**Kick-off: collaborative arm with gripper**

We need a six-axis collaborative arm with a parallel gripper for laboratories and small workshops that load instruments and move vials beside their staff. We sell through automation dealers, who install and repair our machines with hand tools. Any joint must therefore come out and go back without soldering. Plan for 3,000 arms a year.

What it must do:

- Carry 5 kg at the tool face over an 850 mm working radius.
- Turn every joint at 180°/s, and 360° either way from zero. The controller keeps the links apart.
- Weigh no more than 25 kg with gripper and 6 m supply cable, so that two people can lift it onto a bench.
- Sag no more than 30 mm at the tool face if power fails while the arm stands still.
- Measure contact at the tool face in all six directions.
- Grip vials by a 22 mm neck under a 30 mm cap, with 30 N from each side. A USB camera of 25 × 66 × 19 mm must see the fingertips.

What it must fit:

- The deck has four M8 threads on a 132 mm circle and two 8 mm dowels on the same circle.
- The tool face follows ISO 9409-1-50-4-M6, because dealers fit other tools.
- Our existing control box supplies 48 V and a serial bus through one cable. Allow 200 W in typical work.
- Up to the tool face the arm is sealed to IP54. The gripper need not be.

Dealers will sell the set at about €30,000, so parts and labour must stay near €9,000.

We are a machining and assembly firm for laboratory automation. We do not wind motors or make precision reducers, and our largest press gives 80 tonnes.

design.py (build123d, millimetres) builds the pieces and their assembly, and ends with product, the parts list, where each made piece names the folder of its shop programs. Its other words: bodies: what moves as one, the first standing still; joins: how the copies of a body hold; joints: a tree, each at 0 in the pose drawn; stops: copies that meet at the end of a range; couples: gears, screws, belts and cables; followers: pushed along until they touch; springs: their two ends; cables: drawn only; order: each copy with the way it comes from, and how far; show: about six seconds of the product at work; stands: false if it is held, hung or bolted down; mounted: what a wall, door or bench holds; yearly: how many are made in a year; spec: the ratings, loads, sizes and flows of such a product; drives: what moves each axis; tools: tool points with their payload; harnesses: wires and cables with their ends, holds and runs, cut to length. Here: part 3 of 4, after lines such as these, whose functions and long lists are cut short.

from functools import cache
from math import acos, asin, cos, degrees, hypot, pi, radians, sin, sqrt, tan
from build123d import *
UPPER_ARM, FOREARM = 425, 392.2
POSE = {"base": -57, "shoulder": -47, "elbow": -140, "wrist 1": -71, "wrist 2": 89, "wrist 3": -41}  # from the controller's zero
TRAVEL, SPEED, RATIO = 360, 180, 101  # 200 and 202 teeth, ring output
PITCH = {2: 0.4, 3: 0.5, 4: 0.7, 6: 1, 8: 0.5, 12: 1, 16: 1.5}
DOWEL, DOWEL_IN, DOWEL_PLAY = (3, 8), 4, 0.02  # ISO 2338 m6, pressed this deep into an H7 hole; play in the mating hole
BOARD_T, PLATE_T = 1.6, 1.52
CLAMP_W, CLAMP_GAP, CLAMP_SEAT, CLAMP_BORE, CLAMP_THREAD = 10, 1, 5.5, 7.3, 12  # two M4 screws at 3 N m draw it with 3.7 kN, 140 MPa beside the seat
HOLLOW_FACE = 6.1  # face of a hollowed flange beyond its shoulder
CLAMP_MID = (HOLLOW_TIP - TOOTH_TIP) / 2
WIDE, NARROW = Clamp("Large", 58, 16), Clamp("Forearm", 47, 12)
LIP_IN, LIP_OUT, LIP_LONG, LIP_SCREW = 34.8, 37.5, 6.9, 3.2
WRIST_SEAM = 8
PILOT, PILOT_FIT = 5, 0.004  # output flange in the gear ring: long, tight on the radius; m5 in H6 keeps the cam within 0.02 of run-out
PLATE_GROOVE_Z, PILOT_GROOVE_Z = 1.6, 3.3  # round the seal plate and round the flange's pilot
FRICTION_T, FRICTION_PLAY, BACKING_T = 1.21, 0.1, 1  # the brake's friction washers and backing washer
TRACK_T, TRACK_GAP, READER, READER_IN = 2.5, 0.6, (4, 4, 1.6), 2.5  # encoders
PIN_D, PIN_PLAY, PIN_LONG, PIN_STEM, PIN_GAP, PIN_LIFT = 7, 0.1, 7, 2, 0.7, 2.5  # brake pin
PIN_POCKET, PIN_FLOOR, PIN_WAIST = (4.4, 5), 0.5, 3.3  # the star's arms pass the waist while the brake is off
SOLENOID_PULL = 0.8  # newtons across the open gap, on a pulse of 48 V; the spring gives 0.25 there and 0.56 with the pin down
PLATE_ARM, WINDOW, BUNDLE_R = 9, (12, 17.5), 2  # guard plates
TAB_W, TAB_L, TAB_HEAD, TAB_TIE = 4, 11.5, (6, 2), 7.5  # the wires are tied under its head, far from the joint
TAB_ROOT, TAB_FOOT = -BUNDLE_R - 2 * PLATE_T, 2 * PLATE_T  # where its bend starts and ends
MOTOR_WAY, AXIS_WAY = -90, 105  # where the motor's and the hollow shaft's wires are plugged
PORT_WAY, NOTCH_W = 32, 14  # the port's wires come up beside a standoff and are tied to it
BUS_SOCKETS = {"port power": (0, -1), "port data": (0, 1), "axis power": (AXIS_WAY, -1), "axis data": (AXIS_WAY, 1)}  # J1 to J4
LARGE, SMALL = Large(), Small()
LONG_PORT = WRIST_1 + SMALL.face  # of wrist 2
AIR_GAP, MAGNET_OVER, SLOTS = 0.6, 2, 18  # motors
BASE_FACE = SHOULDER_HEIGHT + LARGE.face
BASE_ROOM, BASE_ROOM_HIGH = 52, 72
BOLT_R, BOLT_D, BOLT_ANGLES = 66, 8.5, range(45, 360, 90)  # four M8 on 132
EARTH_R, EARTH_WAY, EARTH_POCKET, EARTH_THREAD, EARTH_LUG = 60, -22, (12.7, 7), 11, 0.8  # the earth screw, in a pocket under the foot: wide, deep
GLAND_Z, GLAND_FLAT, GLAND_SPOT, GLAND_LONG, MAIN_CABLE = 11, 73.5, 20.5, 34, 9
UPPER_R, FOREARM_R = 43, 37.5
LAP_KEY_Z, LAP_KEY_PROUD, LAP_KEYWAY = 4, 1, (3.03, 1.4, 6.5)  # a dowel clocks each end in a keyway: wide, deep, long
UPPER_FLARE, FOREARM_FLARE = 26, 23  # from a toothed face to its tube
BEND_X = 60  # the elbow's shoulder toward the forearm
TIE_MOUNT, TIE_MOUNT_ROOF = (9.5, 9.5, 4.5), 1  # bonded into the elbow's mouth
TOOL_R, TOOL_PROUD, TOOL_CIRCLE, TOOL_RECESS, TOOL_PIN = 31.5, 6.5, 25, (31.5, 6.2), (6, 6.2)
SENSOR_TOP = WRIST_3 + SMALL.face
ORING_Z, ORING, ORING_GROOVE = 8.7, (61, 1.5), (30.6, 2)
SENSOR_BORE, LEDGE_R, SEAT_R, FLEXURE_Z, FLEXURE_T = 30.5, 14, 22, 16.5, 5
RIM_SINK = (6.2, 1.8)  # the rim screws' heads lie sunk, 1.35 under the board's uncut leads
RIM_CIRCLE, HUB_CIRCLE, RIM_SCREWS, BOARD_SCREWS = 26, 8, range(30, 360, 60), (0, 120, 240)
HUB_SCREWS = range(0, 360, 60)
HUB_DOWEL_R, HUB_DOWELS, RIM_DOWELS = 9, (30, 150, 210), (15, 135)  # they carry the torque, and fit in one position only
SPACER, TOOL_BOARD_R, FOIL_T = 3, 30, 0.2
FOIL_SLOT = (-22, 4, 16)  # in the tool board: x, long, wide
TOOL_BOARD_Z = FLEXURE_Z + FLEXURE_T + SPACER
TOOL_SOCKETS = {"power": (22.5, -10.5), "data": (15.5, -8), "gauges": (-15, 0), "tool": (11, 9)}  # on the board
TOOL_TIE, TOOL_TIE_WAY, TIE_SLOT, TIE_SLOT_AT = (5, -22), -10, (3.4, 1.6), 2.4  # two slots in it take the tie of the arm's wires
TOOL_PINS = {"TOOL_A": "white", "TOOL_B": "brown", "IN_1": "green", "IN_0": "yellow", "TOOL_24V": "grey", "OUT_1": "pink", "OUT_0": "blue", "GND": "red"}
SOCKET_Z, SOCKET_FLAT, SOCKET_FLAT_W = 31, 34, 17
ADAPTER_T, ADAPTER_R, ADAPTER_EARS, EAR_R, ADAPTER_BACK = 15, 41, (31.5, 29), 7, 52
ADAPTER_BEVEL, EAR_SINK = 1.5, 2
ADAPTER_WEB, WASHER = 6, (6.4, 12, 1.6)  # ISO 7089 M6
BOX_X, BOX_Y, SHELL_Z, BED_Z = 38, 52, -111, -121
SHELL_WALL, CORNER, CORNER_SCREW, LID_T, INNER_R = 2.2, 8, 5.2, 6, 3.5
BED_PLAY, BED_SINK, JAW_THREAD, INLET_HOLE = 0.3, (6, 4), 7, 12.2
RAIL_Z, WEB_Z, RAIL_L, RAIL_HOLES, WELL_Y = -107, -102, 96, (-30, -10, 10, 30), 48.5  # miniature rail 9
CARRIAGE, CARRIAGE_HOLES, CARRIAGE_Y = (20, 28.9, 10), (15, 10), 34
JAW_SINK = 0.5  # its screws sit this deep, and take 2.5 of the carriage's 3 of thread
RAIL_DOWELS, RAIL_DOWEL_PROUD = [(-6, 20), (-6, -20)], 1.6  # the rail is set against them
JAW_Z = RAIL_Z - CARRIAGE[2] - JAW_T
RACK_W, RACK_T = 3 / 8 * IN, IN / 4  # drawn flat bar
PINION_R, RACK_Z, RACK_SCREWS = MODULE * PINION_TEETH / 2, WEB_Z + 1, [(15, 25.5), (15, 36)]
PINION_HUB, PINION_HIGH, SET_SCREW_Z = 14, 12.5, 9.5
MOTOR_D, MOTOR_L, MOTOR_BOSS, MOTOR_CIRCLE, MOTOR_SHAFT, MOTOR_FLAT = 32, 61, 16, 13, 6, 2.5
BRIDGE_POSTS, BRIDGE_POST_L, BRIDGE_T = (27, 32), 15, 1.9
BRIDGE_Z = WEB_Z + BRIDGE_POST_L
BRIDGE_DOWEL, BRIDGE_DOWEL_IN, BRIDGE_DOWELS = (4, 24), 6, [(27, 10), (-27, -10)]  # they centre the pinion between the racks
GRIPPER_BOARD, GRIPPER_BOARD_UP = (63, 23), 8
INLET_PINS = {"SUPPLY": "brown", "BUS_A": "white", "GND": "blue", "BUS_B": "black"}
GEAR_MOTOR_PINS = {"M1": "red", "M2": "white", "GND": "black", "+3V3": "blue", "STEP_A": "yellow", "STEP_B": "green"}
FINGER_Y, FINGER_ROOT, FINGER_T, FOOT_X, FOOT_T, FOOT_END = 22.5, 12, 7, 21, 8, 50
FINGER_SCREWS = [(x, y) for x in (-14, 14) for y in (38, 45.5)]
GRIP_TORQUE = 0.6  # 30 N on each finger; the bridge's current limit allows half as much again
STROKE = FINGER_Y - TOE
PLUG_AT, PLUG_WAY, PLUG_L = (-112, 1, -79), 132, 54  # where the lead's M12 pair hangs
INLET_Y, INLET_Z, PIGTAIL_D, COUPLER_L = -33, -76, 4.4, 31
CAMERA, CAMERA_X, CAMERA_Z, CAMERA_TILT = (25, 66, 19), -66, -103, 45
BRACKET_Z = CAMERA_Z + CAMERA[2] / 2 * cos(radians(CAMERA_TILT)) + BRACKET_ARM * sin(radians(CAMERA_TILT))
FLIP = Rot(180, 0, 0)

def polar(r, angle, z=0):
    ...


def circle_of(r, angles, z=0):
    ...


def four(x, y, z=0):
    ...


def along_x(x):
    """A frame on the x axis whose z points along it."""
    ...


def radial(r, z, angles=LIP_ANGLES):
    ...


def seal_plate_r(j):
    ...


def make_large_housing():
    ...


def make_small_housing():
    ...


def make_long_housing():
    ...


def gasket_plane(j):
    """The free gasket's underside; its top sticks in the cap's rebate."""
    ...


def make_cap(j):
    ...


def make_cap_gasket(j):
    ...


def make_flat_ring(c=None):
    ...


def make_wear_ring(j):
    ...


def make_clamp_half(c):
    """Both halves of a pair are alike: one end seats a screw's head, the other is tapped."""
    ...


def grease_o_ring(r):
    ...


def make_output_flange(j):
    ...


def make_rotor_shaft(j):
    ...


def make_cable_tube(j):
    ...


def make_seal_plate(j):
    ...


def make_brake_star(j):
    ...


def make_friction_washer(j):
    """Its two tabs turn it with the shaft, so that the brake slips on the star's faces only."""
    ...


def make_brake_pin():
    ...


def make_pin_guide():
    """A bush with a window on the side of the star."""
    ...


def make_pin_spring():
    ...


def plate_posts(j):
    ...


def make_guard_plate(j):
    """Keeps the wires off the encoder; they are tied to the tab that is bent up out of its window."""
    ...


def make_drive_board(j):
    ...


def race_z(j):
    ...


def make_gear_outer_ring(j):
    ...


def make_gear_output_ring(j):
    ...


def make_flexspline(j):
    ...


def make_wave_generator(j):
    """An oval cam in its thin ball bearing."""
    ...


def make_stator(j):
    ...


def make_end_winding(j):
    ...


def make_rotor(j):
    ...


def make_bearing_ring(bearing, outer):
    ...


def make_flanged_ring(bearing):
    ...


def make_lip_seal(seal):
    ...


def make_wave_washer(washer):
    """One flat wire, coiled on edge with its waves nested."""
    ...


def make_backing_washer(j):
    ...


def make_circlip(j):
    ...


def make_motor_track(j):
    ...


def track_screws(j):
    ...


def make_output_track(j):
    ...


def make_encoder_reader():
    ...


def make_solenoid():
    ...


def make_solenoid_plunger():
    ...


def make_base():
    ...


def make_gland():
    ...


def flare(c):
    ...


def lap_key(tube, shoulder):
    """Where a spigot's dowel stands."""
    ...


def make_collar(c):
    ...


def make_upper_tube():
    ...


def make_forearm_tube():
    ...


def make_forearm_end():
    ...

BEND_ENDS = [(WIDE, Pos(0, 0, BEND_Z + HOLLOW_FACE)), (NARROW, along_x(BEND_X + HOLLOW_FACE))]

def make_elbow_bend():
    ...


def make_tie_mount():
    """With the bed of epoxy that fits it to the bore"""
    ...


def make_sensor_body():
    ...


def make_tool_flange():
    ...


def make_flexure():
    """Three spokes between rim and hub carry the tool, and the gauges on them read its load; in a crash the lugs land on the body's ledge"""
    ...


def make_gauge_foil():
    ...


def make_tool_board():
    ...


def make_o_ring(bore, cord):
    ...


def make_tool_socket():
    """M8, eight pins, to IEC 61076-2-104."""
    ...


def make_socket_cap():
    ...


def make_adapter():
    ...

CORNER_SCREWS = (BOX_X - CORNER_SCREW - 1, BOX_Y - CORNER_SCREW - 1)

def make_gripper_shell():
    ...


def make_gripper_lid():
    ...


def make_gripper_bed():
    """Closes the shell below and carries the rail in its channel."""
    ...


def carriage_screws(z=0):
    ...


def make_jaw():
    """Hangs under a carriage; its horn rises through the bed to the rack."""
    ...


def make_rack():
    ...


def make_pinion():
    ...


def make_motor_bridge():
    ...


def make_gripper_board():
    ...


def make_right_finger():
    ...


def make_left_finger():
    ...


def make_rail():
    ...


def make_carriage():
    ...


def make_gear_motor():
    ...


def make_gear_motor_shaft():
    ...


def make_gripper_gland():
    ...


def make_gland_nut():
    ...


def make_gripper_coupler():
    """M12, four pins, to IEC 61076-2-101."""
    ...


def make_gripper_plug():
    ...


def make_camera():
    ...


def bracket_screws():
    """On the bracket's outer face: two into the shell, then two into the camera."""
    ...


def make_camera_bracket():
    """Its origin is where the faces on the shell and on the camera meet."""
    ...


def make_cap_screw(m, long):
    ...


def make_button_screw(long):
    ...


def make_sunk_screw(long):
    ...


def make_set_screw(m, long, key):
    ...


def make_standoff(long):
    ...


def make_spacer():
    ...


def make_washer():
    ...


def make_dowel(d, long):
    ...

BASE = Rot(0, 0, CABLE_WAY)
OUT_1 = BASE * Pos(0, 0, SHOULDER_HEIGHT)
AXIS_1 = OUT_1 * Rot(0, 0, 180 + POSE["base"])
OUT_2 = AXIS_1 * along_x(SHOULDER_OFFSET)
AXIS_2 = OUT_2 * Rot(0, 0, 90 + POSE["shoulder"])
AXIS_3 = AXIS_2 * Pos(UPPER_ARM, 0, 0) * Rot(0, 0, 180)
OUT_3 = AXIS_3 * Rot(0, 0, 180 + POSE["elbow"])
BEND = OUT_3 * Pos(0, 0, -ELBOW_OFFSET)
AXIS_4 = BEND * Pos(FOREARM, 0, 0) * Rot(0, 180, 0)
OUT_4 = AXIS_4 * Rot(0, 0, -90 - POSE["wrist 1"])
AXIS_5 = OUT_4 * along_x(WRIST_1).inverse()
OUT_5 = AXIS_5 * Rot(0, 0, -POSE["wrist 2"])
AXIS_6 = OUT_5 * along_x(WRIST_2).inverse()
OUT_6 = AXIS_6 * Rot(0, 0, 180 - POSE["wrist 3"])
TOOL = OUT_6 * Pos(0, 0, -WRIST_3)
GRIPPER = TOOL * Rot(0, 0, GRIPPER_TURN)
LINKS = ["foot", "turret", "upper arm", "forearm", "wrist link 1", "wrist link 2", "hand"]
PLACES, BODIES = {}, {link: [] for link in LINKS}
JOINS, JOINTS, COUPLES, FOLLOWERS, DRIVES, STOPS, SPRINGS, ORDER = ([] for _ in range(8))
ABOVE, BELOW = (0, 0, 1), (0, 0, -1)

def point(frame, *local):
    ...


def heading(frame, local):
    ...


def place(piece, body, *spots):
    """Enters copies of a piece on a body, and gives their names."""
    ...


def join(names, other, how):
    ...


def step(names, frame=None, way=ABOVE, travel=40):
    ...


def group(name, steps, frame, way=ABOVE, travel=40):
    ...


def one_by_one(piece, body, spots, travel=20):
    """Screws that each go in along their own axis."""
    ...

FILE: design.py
class Module:
    """One joint: its housing stands on the link `case`, its output flange on the link `out`."""

    def __init__(self, number, j, housing, frame, out_frame):
        self.name, self.j, self.frame = list(POSE)[number - 1], j, frame
        name, size, near, far = self.name, j.name, LINKS[number - 1], LINKS[number]
        case, out = (far, near) if number <= 2 else (near, far)
        spin, brake, latch, slip = (f"{name} {part}" for part in ("rotor", "brake", "brake pin", "brake star"))
        self.case = case

        def at(z):
            return frame * Pos(0, 0, z)

        self.housing = housing = place(housing, case, frame)
        preload = place(f"{size} bearing wave washer", out, at(j.preload_z))
        shaft = place(f"{size} rotor shaft", spin, frame)
        rear = place(f"{size} rear bearing outer ring", case, at(j.rear_z)) + join(place(f"{size} rear bearing inner ring", spin, at(j.rear_z)), shaft, "press")
        stator = join(place(f"{size} stator", case, at(j.stack_z)), housing, "glue")
        self.windings = place(f"{size} end winding", case, at(j.stack_top), at(j.stack_z) * FLIP)
        rotor = join(place(f"{size} rotor", spin, at(j.stack_z - MAGNET_OVER)), shaft, "glue")
        seal_plate, plate_seal = place(f"{size} seal plate", case, at(j.seat)), place(f"{size} plate seal", case, at(j.seat + PLATE_GROOVE_Z))
        shaft_seal = join(place(f"{size} shaft seal", case, at(j.seal_z)), seal_plate, "press")
        cam = join(place(f"{size} wave generator", spin, at(j.ring_z + PILOT + 1)), shaft, "press")
        flexspline, outer_ring = place(f"{size} flexspline", case, frame), place(f"{size} gear outer ring", case, frame)
        output_ring = place(f"{size} gear output ring", out, out_frame)
        out_seal = join(place(f"{size} output seal", case, at(j.gear_z + j.out_seal[2]) * FLIP), outer_ring, "press")
        gear_screws = place(f"Cap screw M{j.m}x{j.gear_screw_l}", case, *[frame * Pos(p) * FLIP for p in circle_of(j.gear_circle, j.gear_angles, j.gear_z)])
        wear_ring = join(place(f"{size} wear ring", case, at(j.foot)), housing, "press")
        flange, flange_seal = place(f"{size} output flange", out, out_frame), place(f"{size} flange seal", out, at(j.ring_z + PILOT_GROOVE_Z))
        front = place(f"{size} front bearing outer ring", out, at(j.front_z)) + join(place(f"{size} front bearing inner ring", spin, at(j.front_z)), shaft, "press")
        tube = join(place(f"{size} cable tube", out, frame), flange, "press")
        out_screws = place(f"Cap screw M{j.m}x{j.out_screw_l}", out, *[out_frame * Pos(p) * FLIP for p in circle_of(j.out_circle, j.out_angles, j.face + j.m + 0.3)])
        clutch = [place(f"{size} friction washer", spin, at(j.brake_z)),
                  place(f"{size} brake star", slip, at(j.star_z) * Rot(0, 0, j.pin_way + 180 / j.star_arms)),
                  place(f"{size} friction washer", spin, at(j.star_z + j.star_t)),
                  place(f"{size} brake wave spring", spin, at(j.spring_z)),
                  place(f"{size} backing washer", spin, at(j.clip_z - BACKING_T)),
                  join(place(f"{size} circlip", spin, at(j.clip_z)), shaft, "snap")]  # spread with pliers into its groove
        motor_track = join(place(f"{size} motor encoder ring", spin, at(j.track_z)), shaft, "glue")  # flush with the shaft's end
        pin_at = frame * Pos(polar(j.pin_r, j.pin_way))
        guide = join(place("Brake pin guide", case, pin_at * Pos(0, 0, j.pin_z) * Rot(0, 0, j.pin_way)), housing, "press")
        spring, pin = place("Brake pin spring", case, pin_at * Pos(0, 0, j.pin_z - PIN_FLOOR)), place("Brake pin", latch, pin_at * Pos(0, 0, j.pin_z))
        self.board = board = place(f"{size} drive board", case, at(j.board_z))
        steady = join(place(f"{size} tube bearing outer ring", case, at(j.steady_z)), board, "glue") + place(f"{size} tube bearing inner ring", out, at(j.steady_z))
        readers = join(place("Encoder reader", case, at(j.board_z) * Pos(READER_IN - j.track_r, 0) * FLIP, at(j.board_top) * Pos(READER_IN - j.track_r, 0)), board, "solder")
        solenoid = join(place("Brake solenoid", case, pin_at * Pos(0, 0, j.board_top)), board, "solder")
        plunger = place("Brake solenoid plunger", brake, pin_at * Pos(0, 0, j.board_top))
        self.standoffs = lower = place(f"Standoff M3x{j.lower_post}", case, *[frame * Pos(p) for p in circle_of(j.post_r, j.posts, j.board_top)])
        out_track = place(f"{size} output encoder ring", out, at(j.out_track_z))  # set to its gap with a feeler gauge
        self.plate = place(f"{size} guard plate", case, at(j.plate_z))
        upper = [place(f"Standoff M3x{j.posts[a]}", case, frame * Pos(polar(j.post_r, a, j.plate_z + PLATE_T)))[0] for a in plate_posts(j)]

        deep = j.hub_top - j.foot + 10
        self.steps = [
            step(housing), step(guide, frame, ABOVE, 60), step(stator + self.windings, frame, BELOW, deep),
            *group(f"{name} shaft", [step(shaft), step(rotor, frame, ABOVE, deep), step(rear, frame, ABOVE, deep)], frame, BELOW, deep + 20),
            *group(f"{name} seal", [step(seal_plate), step(shaft_seal, frame, BELOW), step(plate_seal, frame)], frame, BELOW, deep),
            *[step(names, frame, BELOW, deep) for names in (outer_ring + flexspline + output_ring + cam, out_seal, gear_screws, wear_ring, front)],
            *group(f"{name} output", [step(flange), step(flange_seal, frame), step(tube, frame), step(preload, frame, ABOVE, deep + 40)], frame, BELOW, deep + 40),
            step(out_screws, frame, BELOW),
            *[step(names, frame, ABOVE, 60) for names in (*clutch, motor_track, spring, pin)],
            *group(f"{name} electronics", [step(board), step(readers[:1], frame, BELOW), step(readers[1:], frame), step(solenoid + plunger, frame),
                                           step(steady, frame)], frame, ABOVE, 60),
            step(lower, frame), step(out_track, frame), *one_by_one("Set screw M2x3", out, [at(j.out_track_z) * spot for spot in track_screws(j)]),
            step(self.plate, frame), step(upper, frame)]

        axis = heading(frame, ABOVE if number <= 3 else BELOW)
        JOINTS.extend([
            {"name": name, "type": "hinge", "on": near, "moves": far, "at": point(frame, 0, 0, race_z(j)), "axis": axis, "range": [-TRAVEL - POSE[name], TRAVEL - POSE[name]]},
            {"name": spin, "type": "hinge", "on": case, "moves": spin, "at": point(frame, 0, 0, 0), "axis": axis},
            {"name": slip, "type": "hinge", "on": spin, "moves": slip, "at": point(frame, 0, 0, j.star_z), "axis": axis, "holds_by": clutch[2] + clutch[1]},
            *[{"name": body, "type": "slide", "on": case, "moves": body, "at": point(pin_at, 0, 0, z), "axis": heading(frame, ABOVE), "range": [0, PIN_LIFT]}
              for body, z in ((brake, j.board_top), (latch, j.pin_z))]])
        FOLLOWERS.append({"joint": latch, "between": pin + plunger, "toward": 1})
        COUPLES.append({"follows": spin, "drive": name, "ratio": -RATIO if case == far else RATIO, "between": cam + (flexspline if case == far else output_ring), "unit": True})
        DRIVES.extend([{"joint": name, "by": stator + rotor, "rated": j.rated, "peak": j.peak, "speed": SPEED, "brake": True},
                       {"joint": brake, "by": solenoid + plunger, "rated": SOLENOID_PULL, "peak": SOLENOID_PULL, "speed": 100}])
        STOPS.extend({"joint": brake, "at": end, "between": plunger + solenoid} for end in (0, PIN_LIFT))
        SPRINGS.append({"copy": spring[0], "from": [case, point(pin_at, 0, 0, j.pin_z - PIN_FLOOR)], "to": [latch, point(pin_at, 0, 0, j.pin_z + PIN_POCKET[1])]})

    def fitted(self, way, *last):
        return group(f"{self.name} joint", [*self.steps, *last], self.frame, way)

    def capped(self):
        j, frame = self.j, self.frame
        cap = place(f"{j.name} cap", self.case, frame)
        gasket = join(place(f"{j.name} cap gasket", self.case, frame * gasket_plane(j).location), cap, "glue")  # self-adhesive
        screws = place(f"Button screw M3x{j.cap_screw_l}", self.case, *[frame * Pos(polar(j.post_r, a, top + j.cap_boss)) for a, top in j.post_tops.items()])
        return [*group(f"{self.name} cap", [step(cap), step(gasket, frame, BELOW)], frame, ABOVE, 50), step(screws, frame, ABOVE, 25)]


def clamped(c, body, face):
    """Two clamp halves, their screws and the flat ring; face looks from the hollows to the teeth."""
    spots = [face * Pos(0, 0, -CLAMP_MID) * Rot(0, 0, a) for a in (0, 180)]
    halves = place(f"{c.name} clamp half", body, *spots)
    return [*[step([half], spot, (0, 1, 0), c.r) for half, spot in zip(halves, spots)],
            *one_by_one("Cap screw M4x16", body, [spot * Location((c.screw, CLAMP_SEAT, 0), (-90, 0, 0)) for spot in spots], 40),
            {"put": place(f"{c.name} flat ring", body, face * Pos(0, 0, -HOLLOW_FACE)), "in_place": "opened"}]  # an endless ring, parked on the link and stretched over


def pinned(body, into, spots, deep=DOWEL_IN, size=DOWEL):
    """Dowels, pressed into a copy along the z of each spot."""
    dowels = place("Dowel {}x{}".format(*size), body, *[spot * Pos(0, 0, -deep) for spot in spots])
    return step(join(dowels, into, "press"), spots[0], ABOVE, 15)


def screwed(body, shoulder):
    """Six radial screws through a lip, and the flat ring over them."""
    return [*one_by_one("Countersunk screw M3x8", body, [shoulder * spot for spot in radial(LIP_OUT, LIP_SCREW)], 10),
            {"put": place("Small flat ring", body, shoulder), "in_place": "opened"}]  # an endless ring, parked on the link and stretched over


MODULES = J1, J2, J3, J4, J5, J6 = (
    Module(1, LARGE, "Large housing", AXIS_1, OUT_1), Module(2, LARGE, "Large housing", AXIS_2, OUT_2), Module(3, LARGE, "Large housing", AXIS_3, OUT_3),
    Module(4, SMALL, "Small housing", AXIS_4, OUT_4), Module(5, SMALL, "Long housing", AXIS_5, OUT_5), Module(6, SMALL, "Small housing", AXIS_6, OUT_6))
GLAND = BASE * radial(GLAND_FLAT, GLAND_Z, [0])[0]
EARTH = BASE * Rot(0, 0, EARTH_WAY) * Pos(EARTH_R, 0, EARTH_POCKET[1]) * FLIP
TIE_MOUNT_AT = BEND * Pos(BEND_X + 1, 0, -NARROW.bore)


def arm_steps():
    root, crown = (axis * along_x(LARGE.port + HOLLOW_FACE) for axis in (AXIS_2, AXIS_3))
    upper = place("Upper tube", "upper arm", root * Pos(0, 0, UPPER_FLARE))
    collars = join(place("Upper collar", "upper arm", root, crown), upper, "glue")
    elbow, wrist = BEND * BEND_ENDS[1][1], AXIS_4 * along_x(SMALL.port)
    forearm = place("Forearm tube", "forearm", wrist * Pos(0, 0, WRIST_SEAM))
    ends = join(place("Forearm collar", "forearm", elbow) + place("Forearm end", "forearm", wrist), forearm, "glue")
    base, bend = place("Base", "foot", BASE), place("Elbow bend", "forearm", BEND)
    mount = step(join(place("Tie mount", "forearm", TIE_MOUNT_AT), bend, "glue"), elbow, ABOVE, 20)
    out_1, out_2, out_3 = (out * Pos(0, 0, LARGE.face) for out in (OUT_1, OUT_2, OUT_3))

    def keyed(c, body, into, face):
        return pinned(body, into, [face * Pos(c.key, 0)])

    def bonded(body, end, frame, lap):
        return group(f"keyed {end.lower()}", [step([end]), pinned(body, [end], [frame * lap_key(*lap)], DOWEL[1] - LAP_KEY_PROUD)], frame, BELOW)

    upper_steps = [step(upper), *bonded("upper arm", collars[0], root, flare(WIDE)), *bonded("upper arm", collars[1], crown, flare(WIDE))]
    forearm_steps = [step(forearm), *bonded("forearm", ends[0], elbow, flare(NARROW)), *bonded("forearm", ends[1], wrist, (FOREARM_R, WRIST_SEAM))]
    return [
        step(base), step(place("Cable gland", "foot", GLAND), GLAND), *one_by_one("Cap screw M4x10", "foot", [EARTH * Pos(0, 0, EARTH_LUG)]),
        keyed(WIDE, "foot", base, out_1), *J1.fitted(ABOVE), *clamped(WIDE, "foot", out_1),
        keyed(WIDE, "turret", J1.housing, out_2), *J2.fitted(ABOVE), *clamped(WIDE, "turret", out_2),
        keyed(WIDE, "upper arm", J2.housing, root), *group("upper tube", upper_steps, root), *clamped(WIDE, "upper arm", root),
        *J3.fitted((-1, 0, 0), keyed(WIDE, "upper arm", J3.housing, crown)), *clamped(WIDE, "upper arm", crown),
        *group("elbow bend", [step(bend), keyed(WIDE, "forearm", bend, out_3), keyed(NARROW, "forearm", bend, elbow), mount], BEND, BELOW), *clamped(WIDE, "forearm", out_3),
        *group("forearm tube", forearm_steps, elbow), *clamped(NARROW, "forearm", elbow),
        *J4.fitted((-1, 0, 0)), *screwed("forearm", wrist),
        *J5.fitted((-1, 0, 0)), *screwed("wrist link 1", AXIS_5 * along_x(LONG_PORT)),
        *J6.fitted((-1, 0, 0)), *screwed("wrist link 2", AXIS_6 * along_x(SMALL.port))]


SOCKET = TOOL * radial(SOCKET_FLAT, SOCKET_Z, [0])[0]

def tool_steps():
    """The gripper goes on the tool end at the bench, where a straight driver reaches the adapter's screws."""

    def on_top(piece, r, angles, z):
        return place(piece, "hand", *[TOOL * Pos(p) for p in circle_of(r, angles, z)])

    top = FLEXURE_Z + FLEXURE_T
    flexure = place("Sensor flexure", "hand", TOOL * Pos(0, 0, FLEXURE_Z))
    foil = join(place("Strain gauge foil", "hand", TOOL * Pos(0, 0, top)), flexure, "glue")
    body, flange = place("Sensor body", "hand", TOOL), place("Tool flange", "hand", TOOL)
    steps = [
        step(body), pinned("hand", body, [TOOL * Pos(p) for p in circle_of(RIM_CIRCLE, RIM_DOWELS, FLEXURE_Z)]),
        *group("flexure", [step(flexure), step(foil, TOOL)], TOOL),
        step(on_top("Button screw M3x8", RIM_CIRCLE, RIM_SCREWS, top - RIM_SINK[1]), TOOL),
        *group("tool face", [step(flange), pinned("hand", flange, [TOOL * Pos(p) for p in circle_of(HUB_DOWEL_R, HUB_DOWELS, FLEXURE_Z)]),
                             step(place("Tool seal", "hand", TOOL * Pos(0, 0, ORING_Z)), TOOL)], TOOL, BELOW),
        step(on_top("Button screw M3x10", HUB_CIRCLE, HUB_SCREWS, top), TOOL, ABOVE, 45), step(on_top("Spacer", RIM_CIRCLE, BOARD_SCREWS, top), TOOL),
        step(place("Tool board", "hand", TOOL * Pos(0, 0, TOOL_BOARD_Z)), TOOL),
        step(on_top("Button screw M3x8", RIM_CIRCLE, BOARD_SCREWS, TOOL_BOARD_Z + BOARD_T), TOOL, ABOVE, 45),
        step(place("Tool socket", "hand", SOCKET), SOCKET), step(place("Socket cap", "hand", SOCKET * Pos(0, 0, 2)), SOCKET)]
    return [*group("tool end", steps + gripper_steps(), TOOL, BELOW), *screwed("hand", TOOL * Pos(0, 0, SENSOR_TOP))]


GEAR_MOTOR = GRIPPER * Pos(0, 0, BRIDGE_Z + BRIDGE_T)
BOARD_SIDE = GEAR_MOTOR * Rot(0, 0, 180)
GRIPPER_BOARD_AT = BOARD_SIDE * Pos(0, -BRIDGE_POSTS[1], GRIPPER_BOARD_UP)
INLET = GRIPPER * Location((-BOX_X, INLET_Y, INLET_Z), (0, -90, 0))
PLUG = GRIPPER * Pos(PLUG_AT) * Rot(0, 0, PLUG_WAY) * along_x(0)
CAMERA_AT = GRIPPER * Pos(CAMERA_X, 0, CAMERA_Z) * Rot(0, -CAMERA_TILT, 0)
BRACKET_AT = GRIPPER * Pos(-BOX_X, 0, BRACKET_Z)
GRIP_TURN = degrees(STROKE / PINION_R)


def gripper_steps():
    def down(piece, spots, body="hand", frame=GRIPPER):
        return step(place(piece, body, *[frame * Pos(p) for p in spots]), frame)

    def up(piece, spots, body="hand", frame=GRIPPER):
        return step(place(piece, body, *[frame * Pos(p) * FLIP for p in spots]), frame, BELOW)

    sides = {"right finger": GRIPPER, "left finger": GRIPPER * Rot(0, 0, 180)}
    rail = place("Rail", "hand", GRIPPER * Pos(0, 0, RAIL_Z) * FLIP)
    carriages = [place("Carriage", body, frame * Pos(0, CARRIAGE_Y, RAIL_Z) * FLIP)[0] for body, frame in sides.items()]
    motor, shaft = place("Gear motor", "hand", GEAR_MOTOR), place("Gear motor shaft", "pinion", GEAR_MOTOR)
    pinion = place("Pinion", "pinion", GRIPPER * Pos(0, 0, RACK_Z))
    JOINTS.append({"name": "grip", "type": "hinge", "on": "hand", "moves": "pinion", "at": point(GEAR_MOTOR, 0, 0, 0), "axis": heading(GRIPPER, BELOW), "range": [0, GRIP_TURN]})
    DRIVES.append({"joint": "grip", "by": motor + shaft, "rated": GRIP_TORQUE, "peak": 1.5 * GRIP_TORQUE, "speed": 360})
    bed = place("Gripper bed", "hand", GRIPPER)
    steps = [step(bed), pinned("hand", bed, [GRIPPER * Pos(x, y, RAIL_Z) for x, y in RAIL_DOWELS], RAIL_DOWEL_PROUD),
             pinned("hand", bed, [GRIPPER * Pos(x, y, WEB_Z) for x, y in BRIDGE_DOWELS], BRIDGE_DOWEL_IN, BRIDGE_DOWEL),
             step(rail + carriages, GRIPPER, BELOW), up("Cap screw M3x8", [(0, y, RAIL_Z - 3) for y in RAIL_HOLES[1:3]])]
    steps += [{**up("Cap screw M3x8", [(0, RAIL_HOLES[-1], RAIL_Z - 3)], frame=frame), "aside": {carriage: [24 * v for v in heading(frame, (0, -1, 0))]}}
              for carriage, frame in zip(carriages, sides.values())]
    fingers = []
    for body, frame in sides.items():
        rack = place("Rack", body, frame * Pos(0, 0, RACK_Z))
        steps += [step(place("Jaw", body, frame), frame, BELOW), up("Countersunk screw M3x8", carriage_screws(JAW_Z + JAW_SINK), body, frame),
                  step(rack, frame), down("Button screw M3x12", [(x, y, RACK_Z + RACK_T) for x, y in RACK_SCREWS], body, frame)]
        fingers += [step(place(body.capitalize(), body, GRIPPER), frame, BELOW), up("Cap screw M3x14", [(x, y, JAW_Z - FOOT_T) for x, y in FINGER_SCREWS], body, frame)]
        JOINTS.append({"name": body, "type": "slide", "on": "hand", "moves": body, "at": point(frame, 0, CARRIAGE_Y, RAIL_Z - 5), "axis": heading(frame, (0, -1, 0)), "range": [0, STROKE]})
        COUPLES.append({"follows": body, "drive": "grip", "ratio": STROKE / GRIP_TURN, "between": rack + pinion})
    drive = [step(motor + shaft), step(place("Motor bridge", "hand", GRIPPER * Pos(0, 0, BRIDGE_Z)), GRIPPER, BELOW),
             up("Button screw M3x6", circle_of(MOTOR_CIRCLE, BOLT_ANGLES, BRIDGE_Z)), step(pinion, GRIPPER, BELOW),
             *one_by_one("Set screw M3x4", "pinion", [GRIPPER * spot for spot in radial(MOTOR_FLAT + 4, RACK_Z + SET_SCREW_Z, [90])])]
    posts = four(*BRIDGE_POSTS, BRIDGE_Z + BRIDGE_T)
    mounts = [BRACKET_AT * spot for spot in bracket_screws()]
    camera = [step(place("Camera", "hand", CAMERA_AT)), step(place("Camera bracket", "hand", BRACKET_AT), CAMERA_AT), *one_by_one("Button screw M3x6", "hand", mounts[2:])]
    case = [step(place("Gripper shell", "hand", GRIPPER)), step(place("Gripper gland", "hand", INLET), INLET),
            step(place("Gland nut", "hand", INLET * Pos(0, 0, -SHELL_WALL) * FLIP), INLET, BELOW, 15),
            *group("camera", camera, GRIPPER, (-1, 0, 0)), *one_by_one("Button screw M3x6", "hand", mounts[:2])]
    steps += [down(f"Standoff M3x{BRIDGE_POST_L}", four(*BRIDGE_POSTS, WEB_Z)), *group("gripper drive", drive, GRIPPER),
              down("Button screw M3x6", posts[2:]), down(f"Standoff M3x{GRIPPER_BOARD_UP}", posts[:2]),
              step(place("Gripper board", "hand", GRIPPER_BOARD_AT), GRIPPER, ABOVE, 70),
              down("Button screw M3x6", [(x, y, z + GRIPPER_BOARD_UP + BOARD_T) for x, y, z in posts[:2]]),
              *group("gripper case", case, GRIPPER, ABOVE, 100), up("Cap screw M3x12", four(*CORNER_SCREWS, BED_Z + BED_SINK[1])),
              step(place("Gripper coupler", "hand", PLUG), PLUG),
              down("Gripper lid", [(0, 0, -ADAPTER_T)]), down("Countersunk screw M3x12", four(*CORNER_SCREWS, -ADAPTER_T)), *fingers]
    dowel = join(place("Dowel 6x12", "hand", TOOL * Pos(TOOL_CIRCLE, 0, -6)), ["Tool flange-1"], "press")
    return [step(dowel, TOOL, BELOW), step(place("Adapter", "hand", GRIPPER), TOOL, BELOW),
            up("Washer M6", circle_of(TOOL_CIRCLE, BOLT_ANGLES, -ADAPTER_WEB), frame=TOOL),
            up("Cap screw M6x14", circle_of(TOOL_CIRCLE, BOLT_ANGLES, -ADAPTER_WEB - WASHER[2]), frame=TOOL),
            *group("gripper", steps, GRIPPER, BELOW), down("Cap screw M4x20", four(*ADAPTER_EARS, -EAR_SINK))]


ORDER += [*arm_steps(), *tool_steps(), *[s for module in MODULES for s in module.capped()], step(place("Gripper plug", "hand", PLUG), PLUG)]


# ================================================================ wiring
# Through each joint the four fine-stranded PTFE wires lie loose, with no lay, so that each twists by itself over the whole length between two ties.
# They are tied with the joint at the controller's zero; a full turn then takes under four fifths of the twist that each wire bears.
# Along the two tubes they are laid up as a star quad, and the data pair is twisted from each tie to its plug.
# Free lengths: loose through a joint; laid up in a tube; from a tie to its two plugs at the axis, at the port and on the tool board.
LOOSE = {"Base": 228, "Turret": 197, "Forearm": 258, "Wrist 1": 183, "Wrist 2": 158, "Tool": 148}
LAID = {"Upper arm": 430, "Forearm": 348}
TAILS, PORT_TAILS, TOOL_TAILS = {LARGE: (46, 54), SMALL: (37, 45)}, {LARGE: (55, 49), SMALL: (50, 41)}, (34, 31)
MOTOR_LEAD, EARTH_LEAD = {LARGE: 68, SMALL: 58}, 55
PORT_TIE = 4.8  # beside the middle of the board's notch
PLUG_TOP = {"VH": 17, "MR30": 18, "Nano-Fit": 15, "XH": 10}  # above the board
PAIRS = {"power": -1, "data": 1}


def plugs(m, side):
    return {name: {"board": m.board[0], "ref": f"J{number}", "keyed": "black housing" if side == "port" else "white housing"}
            for number, name in enumerate(BUS_SOCKETS, 1) if name.startswith(side)}


def tail(pair, *via):
    return {"via": list(via), "cover": "twisted"} if pair == "data" else list(via)


def port_end(m, name="port"):
    """The plugs at a port, the tie on the standoff beside the board's notch, and the two short runs between them."""
    j, frame = m.j, m.frame * Rot(0, 0, PORT_WAY)
    tie = {f"{name} tie": {"tie": m.standoffs[0], "at": point(frame, j.notch_r + 3, PORT_TIE, j.board_top + j.lower_post / 2), "along": heading(frame, (-0.1, 0.28, 1))}}
    top = j.board_top + PLUG_TOP[j.plug]
    tails = [tail(pair, f"{name} tie", long, point(frame, j.notch_r - 1 - side, 3, top), point(m.frame, j.plug_r + 3 - side, side * j.plug_apart + 7, top + 6), f"{name} {pair}")
             for (pair, side), long in zip(PAIRS.items(), PORT_TAILS[j])]
    return {end.replace("port", name): plug for end, plug in plugs(m, "port").items()}, tie, tails


def in_at_port(m):
    j = m.j
    return [point(m.frame, j.r + 4, 4, 2), point(m.frame * Rot(0, 0, PORT_WAY), j.notch_r + 3, -1, j.board_z - 11)]


def down_the_axis(m):
    return [point(m.frame, 0, 0, z) for z in (m.j.tube_top - 5, m.j.hub_z)]


def axis_end(m):
    """The plugs at a hollow shaft, the tie on the guard plate, and the two short runs between them."""
    j = m.j
    tie = {"tie": {"tie": m.plate[0], "at": point(m.frame, 0, 0, j.plate_z + TAB_FOOT + TAB_TIE), "along": heading(m.frame, ABOVE)}}
    crest = j.board_top + PLUG_TOP[j.plug] + 11
    tails = [tail(pair, f"axis {pair}", long, point(m.frame * Rot(0, 0, AXIS_WAY), j.plug_r / 2, side * j.plug_apart / 2, crest), "tie")
             for (pair, side), long in zip(PAIRS.items(), TAILS[j])]
    return plugs(m, "axis"), tie, tails


def bus(start, end, size, amps, rails):
    return [[">".join(dict.fromkeys(rails)), f"{start} power.1", f"{end} power.1", f"{size} PTFE flex red", amps],
            ["GND", f"{start} power.2", f"{end} power.2", f"{size} PTFE flex black", amps],
            ["BUS_A", f"{start} data.1", f"{end} data.1", "AWG26 PTFE flex white", 0.05], ["BUS_B", f"{start} data.2", f"{end} data.2", "AWG26 PTFE flex blue", 0.05]]


def quad(name, start, way, end):
    return {"via": [start, LAID[name], *way, end], "cover": "twisted"}


def axis_to_port(name, m, to, after, size, amps, runs=(), holds=()):
    (ends, tie, tails), (far_ends, far_tie, far_tails) = axis_end(m), port_end(to)
    runs = runs or [["tie", LOOSE[name], *down_the_axis(m), *in_at_port(to), "port tie"]]
    return {"name": name, "after": f"@{after.name} joint", "ends": ends | far_ends, "holds": tie | dict(holds) | far_tie,
            "wires": bus("axis", "port", size, amps, (m.j.rail, to.j.rail)), "runs": [*tails, *runs, *far_tails]}


def forearm_harness():
    """The lay begins where the wires are tied in the mouth of the elbow bend."""
    lay = {"lay": {"tie": "Tie mount-1", "at": point(TIE_MOUNT_AT, 0, 0, TIE_MOUNT[2] + BUNDLE_R), "along": heading(BEND, (1, 0, 0)), "after": "@elbow bend"}}
    runs = [["tie", LOOSE["Forearm"], *down_the_axis(J3), point(BEND, 8, 0, -8), "lay"],
            quad("Forearm", "lay", [point(BEND, FOREARM - SMALL.port - 30, 0, 0), *in_at_port(J4)], "port tie")]
    return axis_to_port("Forearm", J3, J4, J4, "AWG20", 4.3, runs, lay)


def base_harness():
    ends, tie, tails = axis_end(J1)
    ends, inward = {name: {**plug, "fitted_in_place": True} for name, plug in ends.items()}, heading(GLAND, BELOW)
    ends |= {"control box": {"by": "open", "at": point(BASE, 136, -6, GLAND_Z - 2), "out": heading(BASE, (-1, 0.45, 0.15))},
             "jacket": {"by": "strip", "at": point(BASE, BASE_ROOM - 12, 0, GLAND_Z), "along": inward},
             "earth": {"on": "Base-1", "by": "ring M4", "at": point(EARTH, 0, 0, 0), "out": heading(EARTH, (-1, 0, 0)), "row": heading(EARTH, ABOVE), "fitted_in_place": True}}
    way = [point(BASE, *p) for p in ((8, 0, 14), (-2, 0, 35), (0, 0, BASE_FACE - LARGE.hub_out))]
    cores = [("+48V", "axis power.1", 18, "red", 6), ("GND", "axis power.2", 18, "black", 6), ("BUS_A", "axis data.1", 26, "white", 0.05),
             ("BUS_B", "axis data.2", 26, "blue", 0.05), ("PE", "earth.1", 18, "green-yellow", 0), ("PE", "earth.1", 26, "grey", 0)]  # the last is the screen's drain wire
    return {"name": "Base", "after": "@base joint", "ends": ends, "holds": tie | {"gland": {"by": "Cable gland-1", "at": point(GLAND, 0, 0, 8), "along": inward}},
            "runs": [["control box", 55.5, "gland", 41.5, "jacket"], ["jacket", LOOSE["Base"], *way, "tie"], ["jacket", EARTH_LEAD, point(BASE, 22, -8, 8), "earth"], *tails],
            "cables": [{"kind": "3x0.85+2x0.14 screened PUR cable, twisted pair and drain wire", "d": MAIN_CABLE, "from": "control box", "to": "jacket",
                        "cores": [[net, str(pin), str(pin), f"{colour} {0.85 if awg == 18 else 0.14} mm2", amps] for pin, (net, _, awg, colour, amps) in enumerate(cores, 1)]}],
            "wires": [[net, f"jacket.{pin}", to, f"AWG{awg} PTFE flex {colour}", amps] for pin, (net, to, awg, colour, amps) in enumerate(cores, 1)]}


def upper_arm_harness():
    (ends, tie, tails), (far_ends, far_tie, far_tails) = (port_end(m, m.name) for m in (J2, J3))
    way = [*in_at_port(J2)[::-1], point(AXIS_2, UPPER_ARM / 2, 0, 0), *in_at_port(J3)]
    return {"name": "Upper arm", "after": "@elbow joint", "ends": ends | far_ends, "holds": tie | far_tie, "wires": bus("shoulder", "elbow", "AWG20", 6, [LARGE.rail]),
            "runs": [*tails, quad("Upper arm", "shoulder tie", way, "elbow tie"), *far_tails]}


def motor_leads(m):
    j, frame = m.j, m.frame * Rot(0, 0, MOTOR_WAY)
    size = "AWG16" if j is LARGE else "AWG22"
    coils = {"on": m.windings[0], "by": "lead", "at": point(frame, j.lead_r, 0, j.stack_top + j.coil_t), "out": heading(frame, ABOVE), "row": heading(frame, (0, 1, 0)), "pitch": j.lead_hole / 5}
    edge, top = j.notch_r + 4, j.board_top + PLUG_TOP[j.motor_plug]
    way = [point(frame, r, 0, z) for r, z in ((j.lead_r + 1, j.deck_top), (edge - 2, j.star_z), (edge, j.board_z), (edge, top), ((edge + j.plug_r) / 2, top + 7))]
    return {"name": f"{m.name.capitalize()} motor", "after": f"@{m.name} electronics", "ends": {"coils": coils, "drive": {"board": m.board[0], "ref": "J5", "fitted_in_place": True}},
            "runs": [{"via": ["coils", MOTOR_LEAD[j], *way, "drive"], "dressed": True}],
            "wires": [[phase, f"coils.{pin}", f"drive.{pin}", f"{size} PTFE {colour}", j.amps] for pin, (phase, colour) in enumerate(zip("UVW", ("red", "white", "black")), 1)]}


def tool_harness():
    ends, ties, tails = axis_end(J6)
    ends |= {f"tool {pair}": {"board": "Tool board-1", "ref": f"J{number}", "after": "Tool socket-1"} for number, pair in enumerate(PAIRS, 1)}
    ties["tool tie"] = {"tie": "Tool board-1", "at": point(TOOL, *TOOL_TIE, TOOL_BOARD_Z + BOARD_T + BUNDLE_R), "along": heading(TOOL, polar(1, TOOL_TIE_WAY)), "after": "Tool socket-1"}
    tails += [tail(pair, "tool tie", long, point(TOOL, TOOL_SOCKETS[pair][0] - 2, -18, SENSOR_TOP - 7), f"tool {pair}") for pair, long in zip(PAIRS, TOOL_TAILS)]
    way = [*down_the_axis(J6), point(TOOL, -4, -7, SOCKET_Z + 2), point(TOOL, -5, -16, SOCKET_Z - 1)]
    return {"name": "Tool", "after": "@tool end", "ends": ends, "holds": ties, "runs": [*tails, ["tie", LOOSE["Tool"], *way, "tool tie"]],
            "wires": bus("axis", "tool", "AWG24", 0.4, [SMALL.rail])}


def unit_leads(name, after, unit, frame, out, row, board, ref, long, way, pins, size, amps, **plug):
    """The wires that a bought unit comes with, to their plug on a board."""
    return {"name": name, "after": after, "runs": [["unit", long, *way, "board"]],
            "ends": {"unit": {"on": unit, "by": "lead", "at": point(frame, 0, 0, 0), "out": heading(frame, out), "row": heading(frame, row)}, "board": {"board": board, "ref": ref, **plug}},
            "wires": [[net, f"unit.{pin}", f"board.{pin}", f"{size} PTFE {colour}", amps] for pin, (net, colour) in enumerate(pins.items(), 1)]}


def gripper_pigtail():
    inward, amps = heading(INLET, BELOW), {net: 0.05 if "BUS" in net else 0.8 for net in INLET_PINS}
    ends = {"coupler": {"on": "Gripper plug-1", "drawn": "Gripper coupler-1", "by": "M12 4", "at": point(PLUG, 0, 0, -COUPLER_L), "out": heading(PLUG, BELOW), "after": "Gripper plug-1"},
            "jacket": {"by": "strip", "at": point(INLET, 0, 0, -14), "along": inward, "body": "hand"}, "board": {"board": "Gripper board-1", "ref": "J1", "fitted_in_place": True}}
    way = [point(GRIPPER, *p) for p in ((0, -29, -72), (24, -10, -58), (22, 15, -48))]
    pins = list(enumerate(INLET_PINS.items(), 1))
    return {"name": "Gripper inlet", "after": "Gripper coupler-1", "ends": ends, "holds": {"gland": {"by": "Gripper gland-1", "at": point(INLET, 0, 0, 14), "along": inward}},
            "runs": [["coupler", 44.5, "gland", 28, "jacket"], ["jacket", 115, *way, "board"]],
            "cables": [{"kind": "4x0.14 twisted PUR cable", "d": PIGTAIL_D, "from": "coupler", "to": "jacket", "cores": [[net, str(pin), str(pin), colour, amps[net]] for pin, (net, colour) in pins]}],
            "wires": [[net, f"jacket.{pin}", f"board.{pin}", f"AWG26 {colour}", amps[net]] for pin, (net, colour) in pins]}


GAUGE_PINS = {"EXCITE": "red", **{f"GAUGE_{n}{side}": colour for n in range(6) for side, colour in (("P", "white"), ("N", "green"))}, "GND": "black"}
HARNESSES = [
    base_harness(), axis_to_port("Turret", J2, J1, J2, "AWG20", 6), upper_arm_harness(), forearm_harness(),
    axis_to_port("Wrist 1", J4, J5, J5, "AWG22", 3), axis_to_port("Wrist 2", J5, J6, J6, "AWG24", 1.7), tool_harness(), *map(motor_leads, MODULES),
    unit_leads("Gauges", "Tool board-1", "Strain gauge foil-1", TOOL * Pos(FOIL_SLOT[0], 0, FLEXURE_Z + FLEXURE_T + FOIL_T), ABOVE, (0, 1, 0),
               "Tool board-1", "J3", 32, [point(TOOL, -19, 2, SOCKET_Z + 8)], GAUGE_PINS, "AWG32", 0.01),
    unit_leads("Tool socket", "Tool socket-1", "Tool socket-1", SOCKET * Pos(0, 0, -5), BELOW, (0, 1, 0),
               "Tool board-1", "J4", 32, [point(TOOL, 14, 7, SOCKET_Z + 9)], TOOL_PINS, "AWG28", 0.6, fitted_in_place=True),
    unit_leads("Gripper motor", "Gripper board-1", "Gear motor-1", BOARD_SIDE * Pos(0, -MOTOR_D / 2, MOTOR_L - 4), (0, -1, 0), (1, 0, 0),
               "Gripper board-1", "J2", 60, [point(BOARD_SIDE, 8, -31, 46)], GEAR_MOTOR_PINS, "AWG26", 0.5),
    gripper_pigtail()]

# The gripper's and the camera's ready-made leads hang free behind the arm and run off across the deck; the user keeps the wrist from winding them up.
LEAD_JOINT = ["hand", point(PLUG, 0, 0, PLUG_L + 60), heading(PLUG, ABOVE)]
LEADS = [
    {"d": 5.5, "finish": "light grey plastic", "through": [["hand", point(PLUG, 0, 0, PLUG_L), heading(PLUG, ABOVE)], LEAD_JOINT]},
    {"d": 7, "finish": "black rubber", "through": [
        LEAD_JOINT, ["foot", [-46, 70, 226], [1, 0.4, -0.2]], ["foot", [5, 86, 203], [1, 0.2, -0.8]], ["foot", [68, 100, 139], [1, 0, -1]],
        ["foot", [131, 100, 67], [1, 0, -1.3]], ["foot", [174, 100, 3.5], [1, 0, -1.7]]]},
    {"d": 5.5, "finish": "#c9814f plastic", "through": [
        ["hand", point(CAMERA_AT, -CAMERA[0] / 2, 12, 0), heading(CAMERA_AT, (-0.9, 0.4, -0.5))], ["foot", [-178, 50, 135], [0.5, 0.5, -1]], ["foot", [-130, 120, 59], [0.7, 0.9, -0.7]],
        ["foot", [-59, 200, 26], [1, 0.4, -0.1]], ["foot", [77, 200, 27], [1, -0.4, 0]], ["foot", [166, 120, 3], [1, -1, -0.4]]]}]


def copies(piece, shape):
    return [spot * shape for spot in PLACES[piece]]


if __name__ == "__main__":
    assembly = Compound(children=[
        *copies("Base", make_base()),  # Base
        *copies("Large housing", make_large_housing()),  # Large housing
        *copies("Small housing", make_small_housing()),  # Small housing
        *copies("Long housing", make_long_housing()),  # Long housing
        *copies("Elbow bend", make_elbow_bend()),  # Elbow bend
        *copies("Upper tube", make_upper_tube()),  # Upper tube
        *copies("Upper collar", make_collar(WIDE)),  # Upper collar
        *copies("Forearm tube", make_forearm_tube()),  # Forearm tube
        *copies("Forearm collar", make_collar(NARROW)),  # Forearm collar
        *copies("Forearm end", make_forearm_end()),  # Forearm end
        *copies("Large clamp half", make_clamp_half(WIDE)),  # Large clamp half
        *copies("Forearm clamp half", make_clamp_half(NARROW)),  # Forearm clamp half
        *copies("Large flat ring", make_flat_ring(WIDE)),  # Large flat ring
        *copies("Forearm flat ring", make_flat_ring(NARROW)),  # Forearm flat ring
        *copies("Small flat ring", make_flat_ring()),  # Small flat ring
        *copies("Brake pin", make_brake_pin()),  # Brake pin
        *copies("Brake pin guide", make_pin_guide()),  # Brake pin guide
        *copies("Brake pin spring", make_pin_spring()),  # Brake pin spring
        *copies("Sensor body", make_sensor_body()),  # Sensor body
        *copies("Sensor flexure", make_flexure()),  # Sensor flexure
        *copies("Tool flange", make_tool_flange()),  # Tool flange
        *copies("Tool board", make_tool_board()),  # Tool board
        *copies("Adapter", make_adapter()),  # Adapter
        *copies("Right finger", make_right_finger()),  # Right finger
        *copies("Left finger", make_left_finger()),  # Left finger
        *copies("Gripper shell", make_gripper_shell()),  # Gripper shell
        *copies("Gripper lid", make_gripper_lid()),  # Gripper lid
        *copies("Gripper bed", make_gripper_bed()),  # Gripper bed
        *copies("Jaw", make_jaw()),  # Jaw
        *copies("Rack", make_rack()),  # Rack
        *copies("Pinion", make_pinion()),  # Pinion
        *copies("Motor bridge", make_motor_bridge()),  # Motor bridge
        *copies("Camera bracket", make_camera_bracket()),  # Camera bracket
        *copies("Gripper board", make_gripper_board()),  # Gripper board
        *copies("Large cap", make_cap(LARGE)),  # Large cap
        *copies("Large cap gasket", make_cap_gasket(LARGE)),  # Large cap gasket
        *copies("Large wear ring", make_wear_ring(LARGE)),  # Large wear ring
        *copies("Large output flange", make_output_flange(LARGE)),  # Large output flange
        *copies("Large rotor shaft", make_rotor_shaft(LARGE)),  # Large rotor shaft
        *copies("Large cable tube", make_cable_tube(LARGE)),  # Large cable tube
        *copies("Large seal plate", make_seal_plate(LARGE)),  # Large seal plate
        *copies("Large brake star", make_brake_star(LARGE)),  # Large brake star
        *copies("Large friction washer", make_friction_washer(LARGE)),  # Large friction washer
        *copies("Large guard plate", make_guard_plate(LARGE)),  # Large guard plate
        *copies("Large drive board", make_drive_board(LARGE)),  # Large drive board
        *copies("Large gear outer ring", make_gear_outer_ring(LARGE)),  # Large gear outer ring
        *copies("Large gear output ring", make_gear_output_ring(LARGE)),  # Large gear output ring
        *copies("Large flexspline", make_flexspline(LARGE)),  # Large flexspline
        *copies("Large wave generator", make_wave_generator(LARGE)),  # Large wave generator
        *copies("Large stator", make_stator(LARGE)),  # Large stator
        *copies("Large end winding", make_end_winding(LARGE)),  # Large end winding
        *copies("Large rotor", make_rotor(LARGE)),  # Large rotor
        *copies("Large front bearing outer ring", make_bearing_ring(LARGE.front, True)),  # Large front bearing outer ring
        *copies("Large front bearing inner ring", make_bearing_ring(LARGE.front, False)),  # Large front bearing inner ring
        *copies("Large rear bearing outer ring", make_bearing_ring(LARGE.rear, True)),  # Large rear bearing outer ring
        *copies("Large rear bearing inner ring", make_bearing_ring(LARGE.rear, False)),  # Large rear bearing inner ring
        *copies("Large tube bearing outer ring", make_flanged_ring(LARGE.steady)),  # Large tube bearing outer ring
        *copies("Large tube bearing inner ring", make_bearing_ring(LARGE.steady, False)),  # Large tube bearing inner ring
        *copies("Large bearing wave washer", make_wave_washer(LARGE.preload)),  # Large bearing wave washer
        *copies("Large shaft seal", make_lip_seal(LARGE.shaft_seal)),  # Large shaft seal
        *copies("Large output seal", make_lip_seal(LARGE.out_seal)),  # Large output seal
        *copies("Large plate seal", make_o_ring(*grease_o_ring(seal_plate_r(LARGE)))),  # Large plate seal
        *copies("Large flange seal", make_o_ring(*grease_o_ring(LARGE.pilot_r))),  # Large flange seal
        *copies("Large brake wave spring", make_wave_washer(LARGE.brake_spring)),  # Large brake wave spring
        *copies("Large backing washer", make_backing_washer(LARGE)),  # Large backing washer
        *copies("Large circlip", make_circlip(LARGE)),  # Large circlip
        *copies("Large motor encoder ring", make_motor_track(LARGE)),  # Large motor encoder ring
        *copies("Large output encoder ring", make_output_track(LARGE)),  # Large output encoder ring
        *copies("Small cap", make_cap(SMALL)),  # Small cap
        *copies("Small cap gasket", make_cap_gasket(SMALL)),  # Small cap gasket
        *copies("Small wear ring", make_wear_ring(SMALL)),  # Small wear ring
        *copies("Small output flange", make_output_flange(SMALL)),  # Small output flange
        *copies("Small rotor shaft", make_rotor_shaft(SMALL)),  # Small rotor shaft
        *copies("Small cable tube", make_cable_tube(SMALL)),  # Small cable tube
        *copies("Small seal plate", make_seal_plate(SMALL)),  # Small seal plate
        *copies("Small brake star", make_brake_star(SMALL)),  # Small brake star
        *copies("Small friction washer", make_friction_washer(SMALL)),  # Small friction washer
        *copies("Small guard plate", make_guard_plate(SMALL)),  # Small guard plate
        *copies("Small drive board", make_drive_board(SMALL)),  # Small drive board
        *copies("Small gear outer ring", make_gear_outer_ring(SMALL)),  # Small gear outer ring
        *copies("Small gear output ring", make_gear_output_ring(SMALL)),  # Small gear output ring
        *copies("Small flexspline", make_flexspline(SMALL)),  # Small flexspline
        *copies("Small wave generator", make_wave_generator(SMALL)),  # Small wave generator
        *copies("Small stator", make_stator(SMALL)),  # Small stator
        *copies("Small end winding", make_end_winding(SMALL)),  # Small end winding
        *copies("Small rotor", make_rotor(SMALL)),  # Small rotor
        *copies("Small front bearing outer ring", make_bearing_ring(SMALL.front, True)),  # Small front bearing outer ring
        *copies("Small front bearing inner ring", make_bearing_ring(SMALL.front, False)),  # Small front bearing inner ring
        *copies("Small rear bearing outer ring", make_bearing_ring(SMALL.rear, True)),  # Small rear bearing outer ring
        *copies("Small rear bearing inner ring", make_bearing_ring(SMALL.rear, False)),  # Small rear bearing inner ring
        *copies("Small tube bearing outer ring", make_flanged_ring(SMALL.steady)),  # Small tube bearing outer ring
        *copies("Small tube bearing inner ring", make_bearing_ring(SMALL.steady, False)),  # Small tube bearing inner ring
        *copies("Small bearing wave washer", make_wave_washer(SMALL.preload)),  # Small bearing wave washer
        *copies("Small shaft seal", make_lip_seal(SMALL.shaft_seal)),  # Small shaft seal
        *copies("Small output seal", make_lip_seal(SMALL.out_seal)),  # Small output seal
        *copies("Small plate seal", make_o_ring(*grease_o_ring(seal_plate_r(SMALL)))),  # Small plate seal
        *copies("Small flange seal", make_o_ring(*grease_o_ring(SMALL.pilot_r))),  # Small flange seal
        *copies("Small brake wave spring", make_wave_washer(SMALL.brake_spring)),  # Small brake wave spring
        *copies("Small backing washer", make_backing_washer(SMALL)),  # Small backing washer
        *copies("Small circlip", make_circlip(SMALL)),  # Small circlip
        *copies("Small motor encoder ring", make_motor_track(SMALL)),  # Small motor encoder ring
        *copies("Small output encoder ring", make_output_track(SMALL)),  # Small output encoder ring
        *copies("Encoder reader", make_encoder_reader()),  # Encoder reader
        *copies("Brake solenoid", make_solenoid()),  # Brake solenoid
        *copies("Brake solenoid plunger", make_solenoid_plunger()),  # Brake solenoid plunger
        *copies("Cable gland", make_gland()),  # Cable gland
        *copies("Tie mount", make_tie_mount()),  # Tie mount
        *copies("Strain gauge foil", make_gauge_foil()),  # Strain gauge foil
        *copies("Tool seal", make_o_ring(*ORING)),  # Tool seal
        *copies("Tool socket", make_tool_socket()),  # Tool socket
        *copies("Socket cap", make_socket_cap()),  # Socket cap
        *copies("Rail", make_rail()),  # Rail
        *copies("Carriage", make_carriage()),  # Carriage
        *copies("Gear motor", make_gear_motor()),  # Gear motor
        *copies("Gear motor shaft", make_gear_motor_shaft()),  # Gear motor shaft
        *copies("Gripper gland", make_gripper_gland()),  # Gripper gland
        *copies("Gripper coupler", make_gripper_coupler()),  # Gripper coupler
        *copies("Gland nut", make_gland_nut()),  # Gland nut
        *copies("Gripper plug", make_gripper_plug()),  # Gripper plug
        *copies("Camera", make_camera()),  # Camera
        *copies("Spacer", make_spacer()),  # Spacer
        *copies("Washer M6", make_washer()),  # Washer M6
        *copies("Dowel 3x8", make_dowel(*DOWEL)),  # Dowel 3x8
        *copies("Dowel 4x24", make_dowel(*BRIDGE_DOWEL)),  # Dowel 4x24
        *copies("Dowel 6x12", make_dowel(6, 12)),  # Dowel 6x12
        *copies("Set screw M2x3", make_set_screw(2, 3, 0.9)),  # Set screw M2x3
        *copies("Set screw M3x4", make_set_screw(3, 4, 1.5)),  # Set screw M3x4
        *copies("Cap screw M3x8", make_cap_screw(3, 8)),  # Cap screw M3x8
        *copies("Cap screw M3x12", make_cap_screw(3, 12)),  # Cap screw M3x12
        *copies("Cap screw M3x14", make_cap_screw(3, 14)),  # Cap screw M3x14
        *copies("Cap screw M3x20", make_cap_screw(3, 20)),  # Cap screw M3x20
        *copies("Cap screw M4x10", make_cap_screw(4, 10)),  # Cap screw M4x10
        *copies("Cap screw M4x16", make_cap_screw(4, 16)),  # Cap screw M4x16
        *copies("Cap screw M4x20", make_cap_screw(4, 20)),  # Cap screw M4x20
        *copies("Cap screw M4x30", make_cap_screw(4, 30)),  # Cap screw M4x30
        *copies("Cap screw M6x14", make_cap_screw(6, 14)),  # Cap screw M6x14
        *copies("Button screw M3x6", make_button_screw(6)),  # Button screw M3x6
        *copies("Button screw M3x8", make_button_screw(8)),  # Button screw M3x8
        *copies("Button screw M3x10", make_button_screw(10)),  # Button screw M3x10
        *copies("Button screw M3x12", make_button_screw(12)),  # Button screw M3x12
        *copies("Countersunk screw M3x8", make_sunk_screw(8)),  # Countersunk screw M3x8

        *copies("Countersunk screw M3x12", make_sunk_screw(12)),  # Countersunk screw M3x12
        *copies("Standoff M3x8", make_standoff(8)),  # Standoff M3x8
        *copies("Standoff M3x12", make_standoff(12)),  # Standoff M3x12
        *copies("Standoff M3x15", make_standoff(15)),  # Standoff M3x15
    ])


# ================================================================ the product
ALU, HARD_ALU, TUBE, SHEET, DIE_CAST, RUBBER = "aluminium 6061-T6", "aluminium 7075-T6", "aluminium 6063-T6", "aluminium 5052-H32", "aluminium A380", "rubber NBR"
BRIGHT, GREY, BLUE, BLACK, YELLOW, SLATE = "aluminium", "#5f6062 paint", "#8aaed8 plastic", "black rubber", "#e0ab4a plastic", "#6a7075 paint"


def made(name, material, finish):
    return {name: {"folder": name.lower().replace(" ", "_"), "material": material, "finish": finish}}


def bought(name, sold_as, material, finish, grams, **more):
    return {name: {"bought": sold_as, "material": material, "finish": finish, "grams": grams, **more}}


def thread(male, m, start, long, way=ABOVE):
    return {"male": male, "d": m, "pitch": PITCH[m], "from": list(start), "to": list(Vector(start) + Vector(way) * long)}
